**Background**

Laboratories that clean up DNA with magnetic beads work in 0.2 ml PCR tubes. The beads must be held aside while the liquid is pipetted off, then released and mixed again. We need a small magnetic rack for eight PCR tubes, for benches without a robot. We are a small laboratory supplier, and expect to sell about 200 a year at a middle price.

**Goals**

- Take eight single tubes or one strip of eight, and suit a multichannel pipette.
- Gather the beads from 10 to 200 µl within two minutes, clear of the pipette's path.
- Show the lowest 8 mm of each tube from the front while the beads gather.
- Give all eight tubes a second place in the same rack, where they stand unaided and the beads can be mixed again.

**Constraints**

- Tubes: 21 mm long, 7 mm across the rim and 6.0 mm at the shoulder. Below that is a cone of 17° included angle, 11 mm long. Strip pitch is 9 mm.
- Empty rack: at most 95 x 35 x 25 mm and 40 g, as it ships inside reagent kits.
- It must survive a thumb pressing down with 100 N on any edge that holds tubes, and a cap snapped shut in the rack with 80 N.
- It must not tip on a 10° slope when loaded.
- A steel tool that jumps to the rack must not pull a magnet out.
- Use is from 4 to 40 °C. It is wiped with dilute bleach, then water. It is not autoclaved.
- Tooling that needs thousands of racks to repay it is ruled out. One person assembles each rack by hand with simple fixtures.

## Design

**Where the magnet has to be**

The hard case is 10 µl. That little liquid lies in the last few millimetres of the tube, and magnetic pull falls steeply with distance, so the magnet must come close to the tip. A magnet under the tube would do that, but the pellet would then lie where the pipette goes. I put the magnets behind the tubes, so that the beads collect on the back wall and the pipette goes down the front.

An upright magnet doesn't work well there. The cone loses 11 x tan 8.5° = 1.64 mm of radius from shoulder to tip, so a magnet that clears the shoulder by 0.2 mm stands 1.8 mm from the tip. I lean the magnets back by 8.5°, parallel to the cone, and the gap is 0.2 mm all the way down. That covers 0.1 mm of print error and 0.05 mm on the magnet.

One long bar magnet would be quicker to fit than eight blocks. But blocks can be turned so that north and south face the tubes alternately. Neighbouring fields then largely cancel at a distance, which I want for the second row. I choose stock neodymium blocks, 12 x 4 x 2 mm, grade N50, nickel and gold plated, with 12 N of pull each. Each reaches from 1 mm below the tip to 10.9 mm above it. A full 200 µl stands higher than that, because the whole outer cone encloses only about 170 mm³, so the topmost beads will arrive last.

**Letting the cone set the gap**

The tubes could hang by their rims. With the tip at the same height, that would take the rack past 25 mm, and the gap would depend on the play round the tube's body. Instead the tube rests on its own cone. Each shelf hole is 6.2 mm across for a 6.0 mm body, and runs on below as a 17° cone cut into two ribs, one on either side. A tube 0.1 mm over size sits 0.1 / (2 x tan 8.5°) = 0.33 mm higher, but its flank stays on the same cone, so the gap to the magnet hardly changes.

The shelf top is 22.5 mm above the bench and the seated tip 7.5 mm. The rim stands 6 mm above the shelf, enough for fingers. A low ledge, 6.7 mm high, runs along the front of the wall. The tip hangs just above the ledge's top and 1.9 mm above a shallow channel behind it. Nothing stands in front of the tube up to 17 mm, so its lowest 9.5 mm is in view.

**A shelf full of holes**

The shelf is 2.7 mm thick, and only 2.8 mm of it is left between holes. I put the whole 100 N on one such web, at the extreme front edge, 4.5 mm ahead of the hole centres: 450 N·mm. The bare web would see 450 / (2.8 x 2.7² / 6) = 132 MPa, and the resin I have in mind breaks at about 45 MPa. The ribs that seat the tubes also ease this. They deepen toward the wall, and at the hole centres make the section 5.5 mm deep: 450 / (2.8 x 5.5² / 6) = about 32 MPa. There are nine ribs, and the two end ones thicken toward the shelf.

The wall is 5.2 mm thick, measured level, and leans with the magnets. Behind each magnet pocket 3.3 mm remains, and 2.7 mm behind the glue well.

**Somewhere to mix the beads**

Moving the magnets away would free the beads, but needs a slide and a stop. A second full-height shelf in front would hide the tubes at the magnets. I use eight low sockets along the front of the base, on the same 9 mm pitch. Their axes are 13.3 mm ahead of the nearest part of the magnet faces, which leaves about 11 mm between a parked tube and its magnet, against 0.2 mm in the shelf.

Each socket is a ring 1.5 mm high with a tapered bore 3.4 mm deep. The mouth is 3.8 mm before its edge is rounded, and the tube is 3.73 mm across at that height, so the tip lands on the floor just before the cone wedges. A 1.6 mm drain goes through the floor.

**One body, printed**

A mould would need side slides for the magnet pockets under the shelf, and 200 racks a year won't repay it. Milling would need an extra set-up at an angle, and a long, thin cutter for the pockets' 0.5 mm corners. In aluminium the body's 19 cm³ or so would weigh about 50 g, over the limit before any magnet goes in.

So the body is one piece in white resin, printed by stereolithography, washed, freed of its supports and cured under UV. This needs no tooling and gives a smooth surface to wipe. The resin is brittle, so roots are rounded: 1.6 mm under the shelf, 1.2 mm in the channel and 0.6 mm round the ribs. Those radii also let a wipe in. No hollow is closed, so wash liquid gets out, and supports stay off the bores and pockets.

**Getting the magnets in**

Magnets chip if pressed, so they are glued with two-part epoxy. Each pocket has 0.1 mm round the magnet and 0.05 mm behind it. A well in the floor, 10 x 2 x 0.6 mm, takes the spare epoxy, so that the magnet settles to its depth.

A magnet goes in square to the leaning wall. On that path it passes between ribs 4.6 mm apart, and clears the shelf's underside by about 0.3 mm and the ledge by about 0.4 mm.

The order is:

1. Check that the body lies flat, and gauge the holes, sockets and pockets.
2. Degrease the pockets and magnets, and lay the body on its back in a non-magnetic fixture.
3. Mark one pole on the stack of magnets.
4. Glue the magnets in one at a time, turning every second one over, and hold each down.
5. After the cure, clean off the excess and try a strip in both rows.

**Check against the brief**

- **Size:** met, 85.7 x 29.5 x 22.5 mm against 95 x 35 x 25 mm.
- **Mass:** met, 28 g against 40 g; the magnets are 8 x 0.7 = 5.6 g of it.
- **Tubes, strip and multichannel pipette:** met by the sizes, with both rows at 9 mm pitch, 63 mm from first to last.
- **View of the tube:** met, 9.5 mm against 8 mm.
- **Beads gathered in two minutes:** to be tested. I estimate 80 s for 90% of the beads in a full tube.
- **Second place for mixing:** to be tested, both for stray field and for standing unaided. The sockets are shallow, and a touch at the rim may topple a slippery tube. A tube 0.1 mm over size can wedge lightly. If tubes fall, the rings must rise; up to 1.7 mm more hides nothing.
- **Thumb, 100 N:** not yet shown. The 32 MPa against 45 MPa leaves out the notch effect of the holes, bending in the wall and the resin's softening at 40 °C. These must be worked out, and the ribs deepened or the wall thickened if they fall short. A thumb spans a hole and bears mostly on the webs. A hard tool may not, and the lip in front of each hole is only 1.4 mm wide; the same force there may break it, so its share of the thumb's load needs a sum too.
- **Cap, 80 N:** to be tested. I estimate no more than 29 MPa in the resin. The tube will wedge, and the base must be held to free it. Caps are better closed in the hand; the buyer must say whether that will do, or the seat needs a stop.
- **10° slope:** met. The loaded rack's centre of mass is about 10 mm up and 3 mm behind the middle. The slope shifts it by 10 x tan 10° = 1.8 mm, and the nearer edge of the flat foot is over 10 mm away.
- **Steel tool:** to be confirmed by pulling samples at 36 N, three times the magnet's pull. On the flat of the pocket floor alone, 12 N / 16.7 mm² = 0.7 MPa, which is light for epoxy.
- **Temperature and wiping:** not shown until the resin is chosen and its data cover 4 to 40 °C and bleach. Bleach may also rust the magnets through pores in the plating; a soak must show whether they need a sealing coat. The gaps between the ribs need a swab. I don't claim resistance to ethanol, so drips must be wiped off at once. Bead washes contain it, so the resin must be chosen to stand it.
- **Tooling and labour:** met, with no mould and one simple fixture.
- **Middle price:** not costed; print, magnets and labour must be priced before release.

One more open point comes from the cone seat. A tube pushed home with 0.5 N needs about 0.17 N to free it at a friction of 0.3, less than the rack's weight of 0.27 N. A strip needs eight times that, and even one tube at the end of the row can tip the rack, so the other hand must hold the base. If the buyer, still to be asked, refuses that, the base must hold to the bench.

design.py (build123d, millimetres) builds the pieces and their assembly, and ends with product, the parts list, where each made piece names the folder of its shop programs. Its other words: bodies: what moves as one, the first standing still; joins: how the copies of a body hold; order: each copy with the way it comes from, and how far; yearly: how many are made in a year; spec: the ratings, loads, sizes and flows of such a product.

FILE: design.py
"""Magnetic separation rack for eight 0.2 ml PCR tubes: a printed body with eight glued block magnets."""
from math import cos, radians, sin, tan

from build123d import *


# Standard tube 0.2 at pitch 9: 6.0 at the shoulder, cone of 17 degrees included over the last 11
PLACES, PITCH = 8, 9
TUBE_D, CONE_LENGTH, CONE_ANGLE = 6, 11, 8.5
TUBE_PLAY = 0.2  # from the cone to its magnet; outlasts 0.1 of the print and 0.05 of the magnet

# Base
LENGTH, WIDTH, BASE_T = 85.7, 29.5, 3.5
BASE_CORNER_R, EDGE_R, FOOT_EDGE_R = 5, 1.3, 1

# Shelf
HEIGHT, SHELF_T = 22.5, 2.7
SHELF_FRONT_Y, SHELF_CORNER_R = -2.6, 7
COVE_R = 1.6  # under the shelf
UNDERSIDE_LAP = 0.4  # the flat underside runs this far past the hole centres
HOLE_Y, HOLE_D, LEAD_IN = 1.9, 6.2, 0.5

# Ribs under the shelf, whose flanks carry the tubes by their cones and line them up with the magnets
RIB_GAP, RIB_H, RIB_R = 4.6, 5.6, 0.6
RIBS_L, END_RIB_ANGLE = 76, 68  # over the end ribs, which thicken toward the shelf
RIB_NOSE_Y, RIB_SUNK = -2.2, 0.1  # where a rib runs out into the shelf
TIP_Z = 7.5  # the tip of a seated tube hangs free, beside the foot of its magnet

# Wall, leaning back along the tube cones
WALL_T, ROOT_R, SHOULDER_R = 5.2, 1.2, 4.5

# Ledge, and the shallow round channel behind it
LEDGE_Z, LEDGE_BACK_Y, LEDGE_BROW_Y, LEDGE_FOOT_Y = 6.7, 0, -2.1, -5.2
LEDGE_R, CREST_R = 2.8, 1.4
CHANNEL_Y, CHANNEL_Z, CHANNEL_R = 0.9, 5.6, 1.2

# Front sockets, which hold the tubes out of the field
SOCKET_Y, SOCKET_H, SOCKET_MOUTH_D, SOCKET_MOUTH_R = -10, 1.5, 3.8, 0.3
SOCKET_TOP_D, SOCKET_FLARE, SOCKET_BROW_R, SOCKET_FOOT_R = 5.6, 25, 0.5, 0.3
SOCKET_DEPTH, DRAIN_D = 3.4, 1.6  # the tip lands on the floor as the cone comes snug, before it wedges

# Magnets
MAGNET_W, MAGNET_EDGE_R, MAGNET_Z, MAGNET_PROUD = 4, 0.4, 6.5, 0.2
MAGNET_L, MAGNET_T = 12, 2  # stock block, poles alternating along the row
GLUE_GAP, GLUE_FILM = 0.1, 0.05  # epoxy round and behind each magnet
WELL_L, WELL_W, WELL_DEPTH = 10, 2, 0.6  # takes the spare epoxy

SLOPE = tan(radians(CONE_ANGLE))
TIP_R = TUBE_D / 2 - CONE_LENGTH * SLOPE
SHELF_Z, SOCKET_Z = HEIGHT - SHELF_T, BASE_T + SOCKET_H
SEAT_Z, SOCKET_FLOOR_Z = TIP_Z + CONE_LENGTH, SOCKET_Z - SOCKET_DEPTH
BORE_Z = TIP_Z + (HOLE_D / 2 - TIP_R) / SLOPE  # where a hole runs into its cone
STANDING = (Align.CENTER, Align.CENTER, Align.MIN)
PLACE_X = [(i - (PLACES - 1) / 2) * PITCH for i in range(PLACES)]


def tube_r(z):
    """Radius of a seated tube's cone at height z."""
    return TIP_R + (z - TIP_Z) * SLOPE


def wall(z, depth=0):
    """(y, z) at a depth behind the wall's front face."""
    return HOLE_Y + tube_r(z) + TUBE_PLAY + MAGNET_PROUD + depth, z


def level(part, z):
    """The flat faces at height z."""
    return part.faces().filter_by(Plane.XY).filter_by_position(Axis.Z, z - 0.01, z + 0.01)


# The foot of each magnet's bare face, with z pointing at the tube
MAGNET_SEATS = [Location((x, *wall(MAGNET_Z, -MAGNET_PROUD)), (90 - CONE_ANGLE, 0, 0)) for x in PLACE_X]


def make_body():
    section = [  # (y, z), corner radius
        ((-WIDTH / 2, 0), 0),  # base
        ((WIDTH / 2, 0), 0),
        ((WIDTH / 2, BASE_T), 0),
        (wall(BASE_T, WALL_T), ROOT_R),  # back of the wall
        (wall(HEIGHT, WALL_T), SHOULDER_R),
        ((SHELF_FRONT_Y, HEIGHT), 0),  # shelf
        ((SHELF_FRONT_Y, SHELF_Z - EDGE_R), 0),
        ((HOLE_Y, SHELF_Z), ROOT_R),
        (wall(SHELF_Z), COVE_R),
        (wall(CHANNEL_Z), CHANNEL_R),  # channel
        ((CHANNEL_Y, CHANNEL_Z), CHANNEL_R),
        ((LEDGE_BACK_Y, LEDGE_Z), CREST_R),  # ledge
        ((LEDGE_BROW_Y, LEDGE_Z), LEDGE_R),
        ((LEDGE_FOOT_Y, BASE_T), LEDGE_R),
        ((-WIDTH / 2, BASE_T), 0),
    ]
    with BuildPart() as ribs:
        # A wedge along the wall, with a gap in front of each magnet and its lower edges rounded
        with BuildSketch(Plane.YZ):
            Polygon((RIB_NOSE_Y, SHELF_Z + EDGE_R), (RIB_NOSE_Y, SHELF_Z + RIB_SUNK),
                    wall(SHELF_Z - RIB_H, ROOT_R), wall(SHELF_Z + EDGE_R, ROOT_R), align=None)
        extrude(amount=LENGTH / 2, both=True)
        with BuildSketch(Plane.XZ):
            with Locations((0, SHELF_Z + EDGE_R)):
                Trapezoid(RIBS_L, 2 * RIB_H, END_RIB_ANGLE, rotation=180, align=(Align.CENTER, Align.MIN))
                with GridLocations(PITCH, 0, PLACES, 1):
                    Rectangle(RIB_GAP, 2 * HEIGHT, mode=Mode.SUBTRACT)
        extrude(amount=WIDTH, both=True, mode=Mode.INTERSECT)
        fillet([edge for rib in ribs.solids() for edge in rib.faces().sort_by(Axis.Z)[0].edges().sort_by(Axis.Y)[1:3]], RIB_R)

    with BuildPart() as body:
        # One section from end to end
        with BuildSketch(Plane.YZ) as profile:
            Polygon(*[corner for corner, _ in section], align=None)
            for corner, radius in section:
                if radius:
                    fillet(profile.vertices().sort_by_distance((*corner, 0))[0], radius)
        extrude(amount=LENGTH / 2, both=True)

        # Round corners of base and shelf
        uprights = body.edges().filter_by(Axis.Z).group_by(Axis.Z)
        fillet(uprights[0], BASE_CORNER_R)
        fillet(uprights[-1], SHELF_CORNER_R)

        # Three rounded rims, each running from a front edge right round the body
        fillet(body.edges().sort_by_distance((0, -WIDTH / 2, 0))[0], FOOT_EDGE_R)
        fillet(body.edges().sort_by_distance((0, -WIDTH / 2, BASE_T))[0], EDGE_R)
        fillet(body.edges().sort_by_distance((0, SHELF_FRONT_Y, HEIGHT))[0], EDGE_R)

        # Flat underside of the shelf, where the rounding runs out toward the front
        with Locations((0, HOLE_Y + UNDERSIDE_LAP, SHELF_Z)):
            Box(2 * LENGTH, WIDTH, SHELF_T, align=(Align.CENTER, Align.MAX, Align.MAX), mode=Mode.SUBTRACT)

        # A tapered rib on either side of each hole, blended in for wiping
        add(ribs)
        fillet(body.edges(Select.NEW), RIB_R)

        # Holes for tube 0.2 at pitch 9, with lead-ins
        with BuildSketch(Plane.XY.offset(HEIGHT)):
            with Locations([(x, HOLE_Y) for x in PLACE_X]):
                Circle(HOLE_D / 2)
        extrude(amount=BORE_Z - HEIGHT, mode=Mode.SUBTRACT)
        fillet([rim.edge() for rim in body.faces().sort_by(Axis.Z)[-1].inner_wires()], LEAD_IN)

        # Between the ribs each hole runs on as the 17 degree cone of tube 0.2, which bears before the tip
        with Locations([(x, HOLE_Y, TIP_Z) for x in PLACE_X]):
            Cone(TIP_R, HOLE_D / 2, BORE_Z - TIP_Z, align=STANDING, mode=Mode.SUBTRACT)

        # Raised rings of the front sockets
        with BuildSketch(Plane.XY.offset(SOCKET_Z)):
            with Locations([(x, SOCKET_Y) for x in PLACE_X]):
                Circle(SOCKET_TOP_D / 2)
        extrude(amount=-2 * SOCKET_H, taper=-SOCKET_FLARE)
        fillet(body.edges(Select.NEW), SOCKET_FOOT_R)
        fillet(level(body, SOCKET_Z).edges(), SOCKET_BROW_R)

        # Their bores have the cone of tube 0.2, and a floor that drains through the base
        with Locations([(x, SOCKET_Y, SOCKET_FLOOR_Z) for x in PLACE_X]):
            Cone(SOCKET_MOUTH_D / 2 - SOCKET_DEPTH * SLOPE, SOCKET_MOUTH_D / 2, SOCKET_DEPTH, align=STANDING, mode=Mode.SUBTRACT)
            Hole(DRAIN_D / 2)
        fillet([top.inner_wires()[0].edge() for top in level(body, SOCKET_Z)], SOCKET_MOUTH_R)

        # Blind pockets, whose floors set the depth and tilt of the magnets
        with BuildSketch(*[Plane(seat) for seat in MAGNET_SEATS]):
            with Locations((0, MAGNET_L / 2)):
                RectangleRounded(MAGNET_W + 2 * GLUE_GAP, MAGNET_L + 2 * GLUE_GAP, MAGNET_EDGE_R + GLUE_GAP)
        extrude(amount=MAGNET_T + GLUE_FILM, both=True, mode=Mode.SUBTRACT)

        # A well in each floor, so that the magnet doesn't ride on its glue
        with BuildSketch(*[Plane(seat) for seat in MAGNET_SEATS]):
            with Locations((0, MAGNET_L / 2)):
                SlotOverall(WELL_L, WELL_W, rotation=90)
        extrude(amount=-MAGNET_T - GLUE_FILM - WELL_DEPTH, mode=Mode.SUBTRACT)
    return body.part


def make_magnet():
    """Magnetised through its thickness; north and south face the tubes in turn along the row."""
    with BuildPart() as magnet:
        Box(MAGNET_W, MAGNET_L, MAGNET_T, align=(Align.CENTER, Align.MIN, Align.MAX))
        fillet(magnet.edges(), MAGNET_EDGE_R)
    return magnet.part


if __name__ == "__main__":
    body, magnet = make_body(), make_magnet()
    assembly = Compound(children=[
        Location((0, 0, 0)) * body,  # Body-1
        *[seat * magnet for seat in MAGNET_SEATS],  # Magnet
    ])

MAGNETS = [f"Magnet-{i + 1}" for i in range(PLACES)]
OUT_OF_WALL = [0, -cos(radians(CONE_ANGLE)), sin(radians(CONE_ANGLE))]

# Handling, in newtons: weights of the rack and a full tube, a light push home, and the pull that frees the cone again
RACK_N, TUBE_N, PUSH_N, FRICTION = 0.27, 0.003, 0.5, 0.3
PULL_N = round(PUSH_N * (FRICTION - SLOPE) / (FRICTION + SLOPE), 2)
HOLE_TRAVEL = round(HEIGHT - TIP_Z, 1)
AT_SOCKET = {"mate": "tube 0.2", "hold": "Body-1", "at": [PLACE_X[4], SOCKET_Y, SOCKET_Z], "by": ["weight"], "source": "worked"}
AT_HOLE = {**AT_SOCKET, "at": [PLACE_X[4], HOLE_Y, HEIGHT], "by": ["weight", "the tube's cone rubbing in its seat"],
           "source": "push estimated; pull worked from it"}

product = {
    "name": "Magnetic rack for 8 PCR tubes",
    "yearly": 200,
    "pieces": {
        "Body": {"folder": "body", "material": "resin", "finish": "white plastic"},
        "Magnet": {"bought": f"block magnet {MAGNET_L} x {MAGNET_W} x {MAGNET_T}, neodymium N50, nickel and gold plated, 12 N pull",
                   "material": "magnet NdFeB", "finish": "gold", "grams": 0.7},
    },
    "bodies": {"rack": ["Body-1", *MAGNETS]},
    "joins": [[name, "Body-1", "glue"] for name in MAGNETS],
    "order": [{"put": ["Body-1"]}, *[{"put": [name], "from": OUT_OF_WALL, "travel": 20} for name in MAGNETS]],
    "spec": {
        "size": [LENGTH, WIDTH, HEIGHT],
        "grams": 28,
        "mates": [["Body-1", "pitch 9"], ["Body-1", "tube 0.2 hole"]],
        "wetted": [],  # only the user's tubes touch the sample
        "meets": ["water", "bleach"],
        "range_c": [4, 40],
        "loads": [
            # A thumb on the shelf's front edge; its pad spans the holes, and all of it is put on one rib
            {"on": "Body-1", "newtons": 100, "way": [0, 0, -1], "at": [PLACE_X[0] + PITCH / 2, SHELF_FRONT_Y + EDGE_R, HEIGHT]},
            # A cap pressed shut: the tube's cone bears down on an end rib, and spreads it about as hard
            *[{"on": "Body-1", "newtons": 80, "way": way, "at": [PLACE_X[0] - TUBE_D / 2, HOLE_Y, SEAT_Z]}
              for way in ([0, 0, -1], [-1, 0, 0])],
            # Three times the pull of a steel tool
            {"on": "Magnet-1", "newtons": 36, "way": OUT_OF_WALL},
        ],
        "acts": [
            {"act": "lift", "grip": "Body-1", "at": [LENGTH / 2, *wall(HEIGHT / 2, WALL_T / 2)], "by": ["weight"],
             "curve": [[0, RACK_N], [50, RACK_N]], "source": "worked"},
            {"act": "tube into hole", **AT_HOLE, "curve": [[0, -TUBE_N], [HOLE_TRAVEL - 0.1, -TUBE_N], [HOLE_TRAVEL, PUSH_N]]},
            {"act": "tube from hole", **AT_HOLE, "curve": [[0, PULL_N], [0.1, TUBE_N], [HOLE_TRAVEL, TUBE_N]]},
            {"act": "tube into front socket", **AT_SOCKET, "curve": [[0, -TUBE_N], [SOCKET_DEPTH, -TUBE_N]]},
            {"act": "tube from front socket", **AT_SOCKET, "curve": [[0, TUBE_N], [SOCKET_DEPTH, TUBE_N]]},
        ],
    },
}
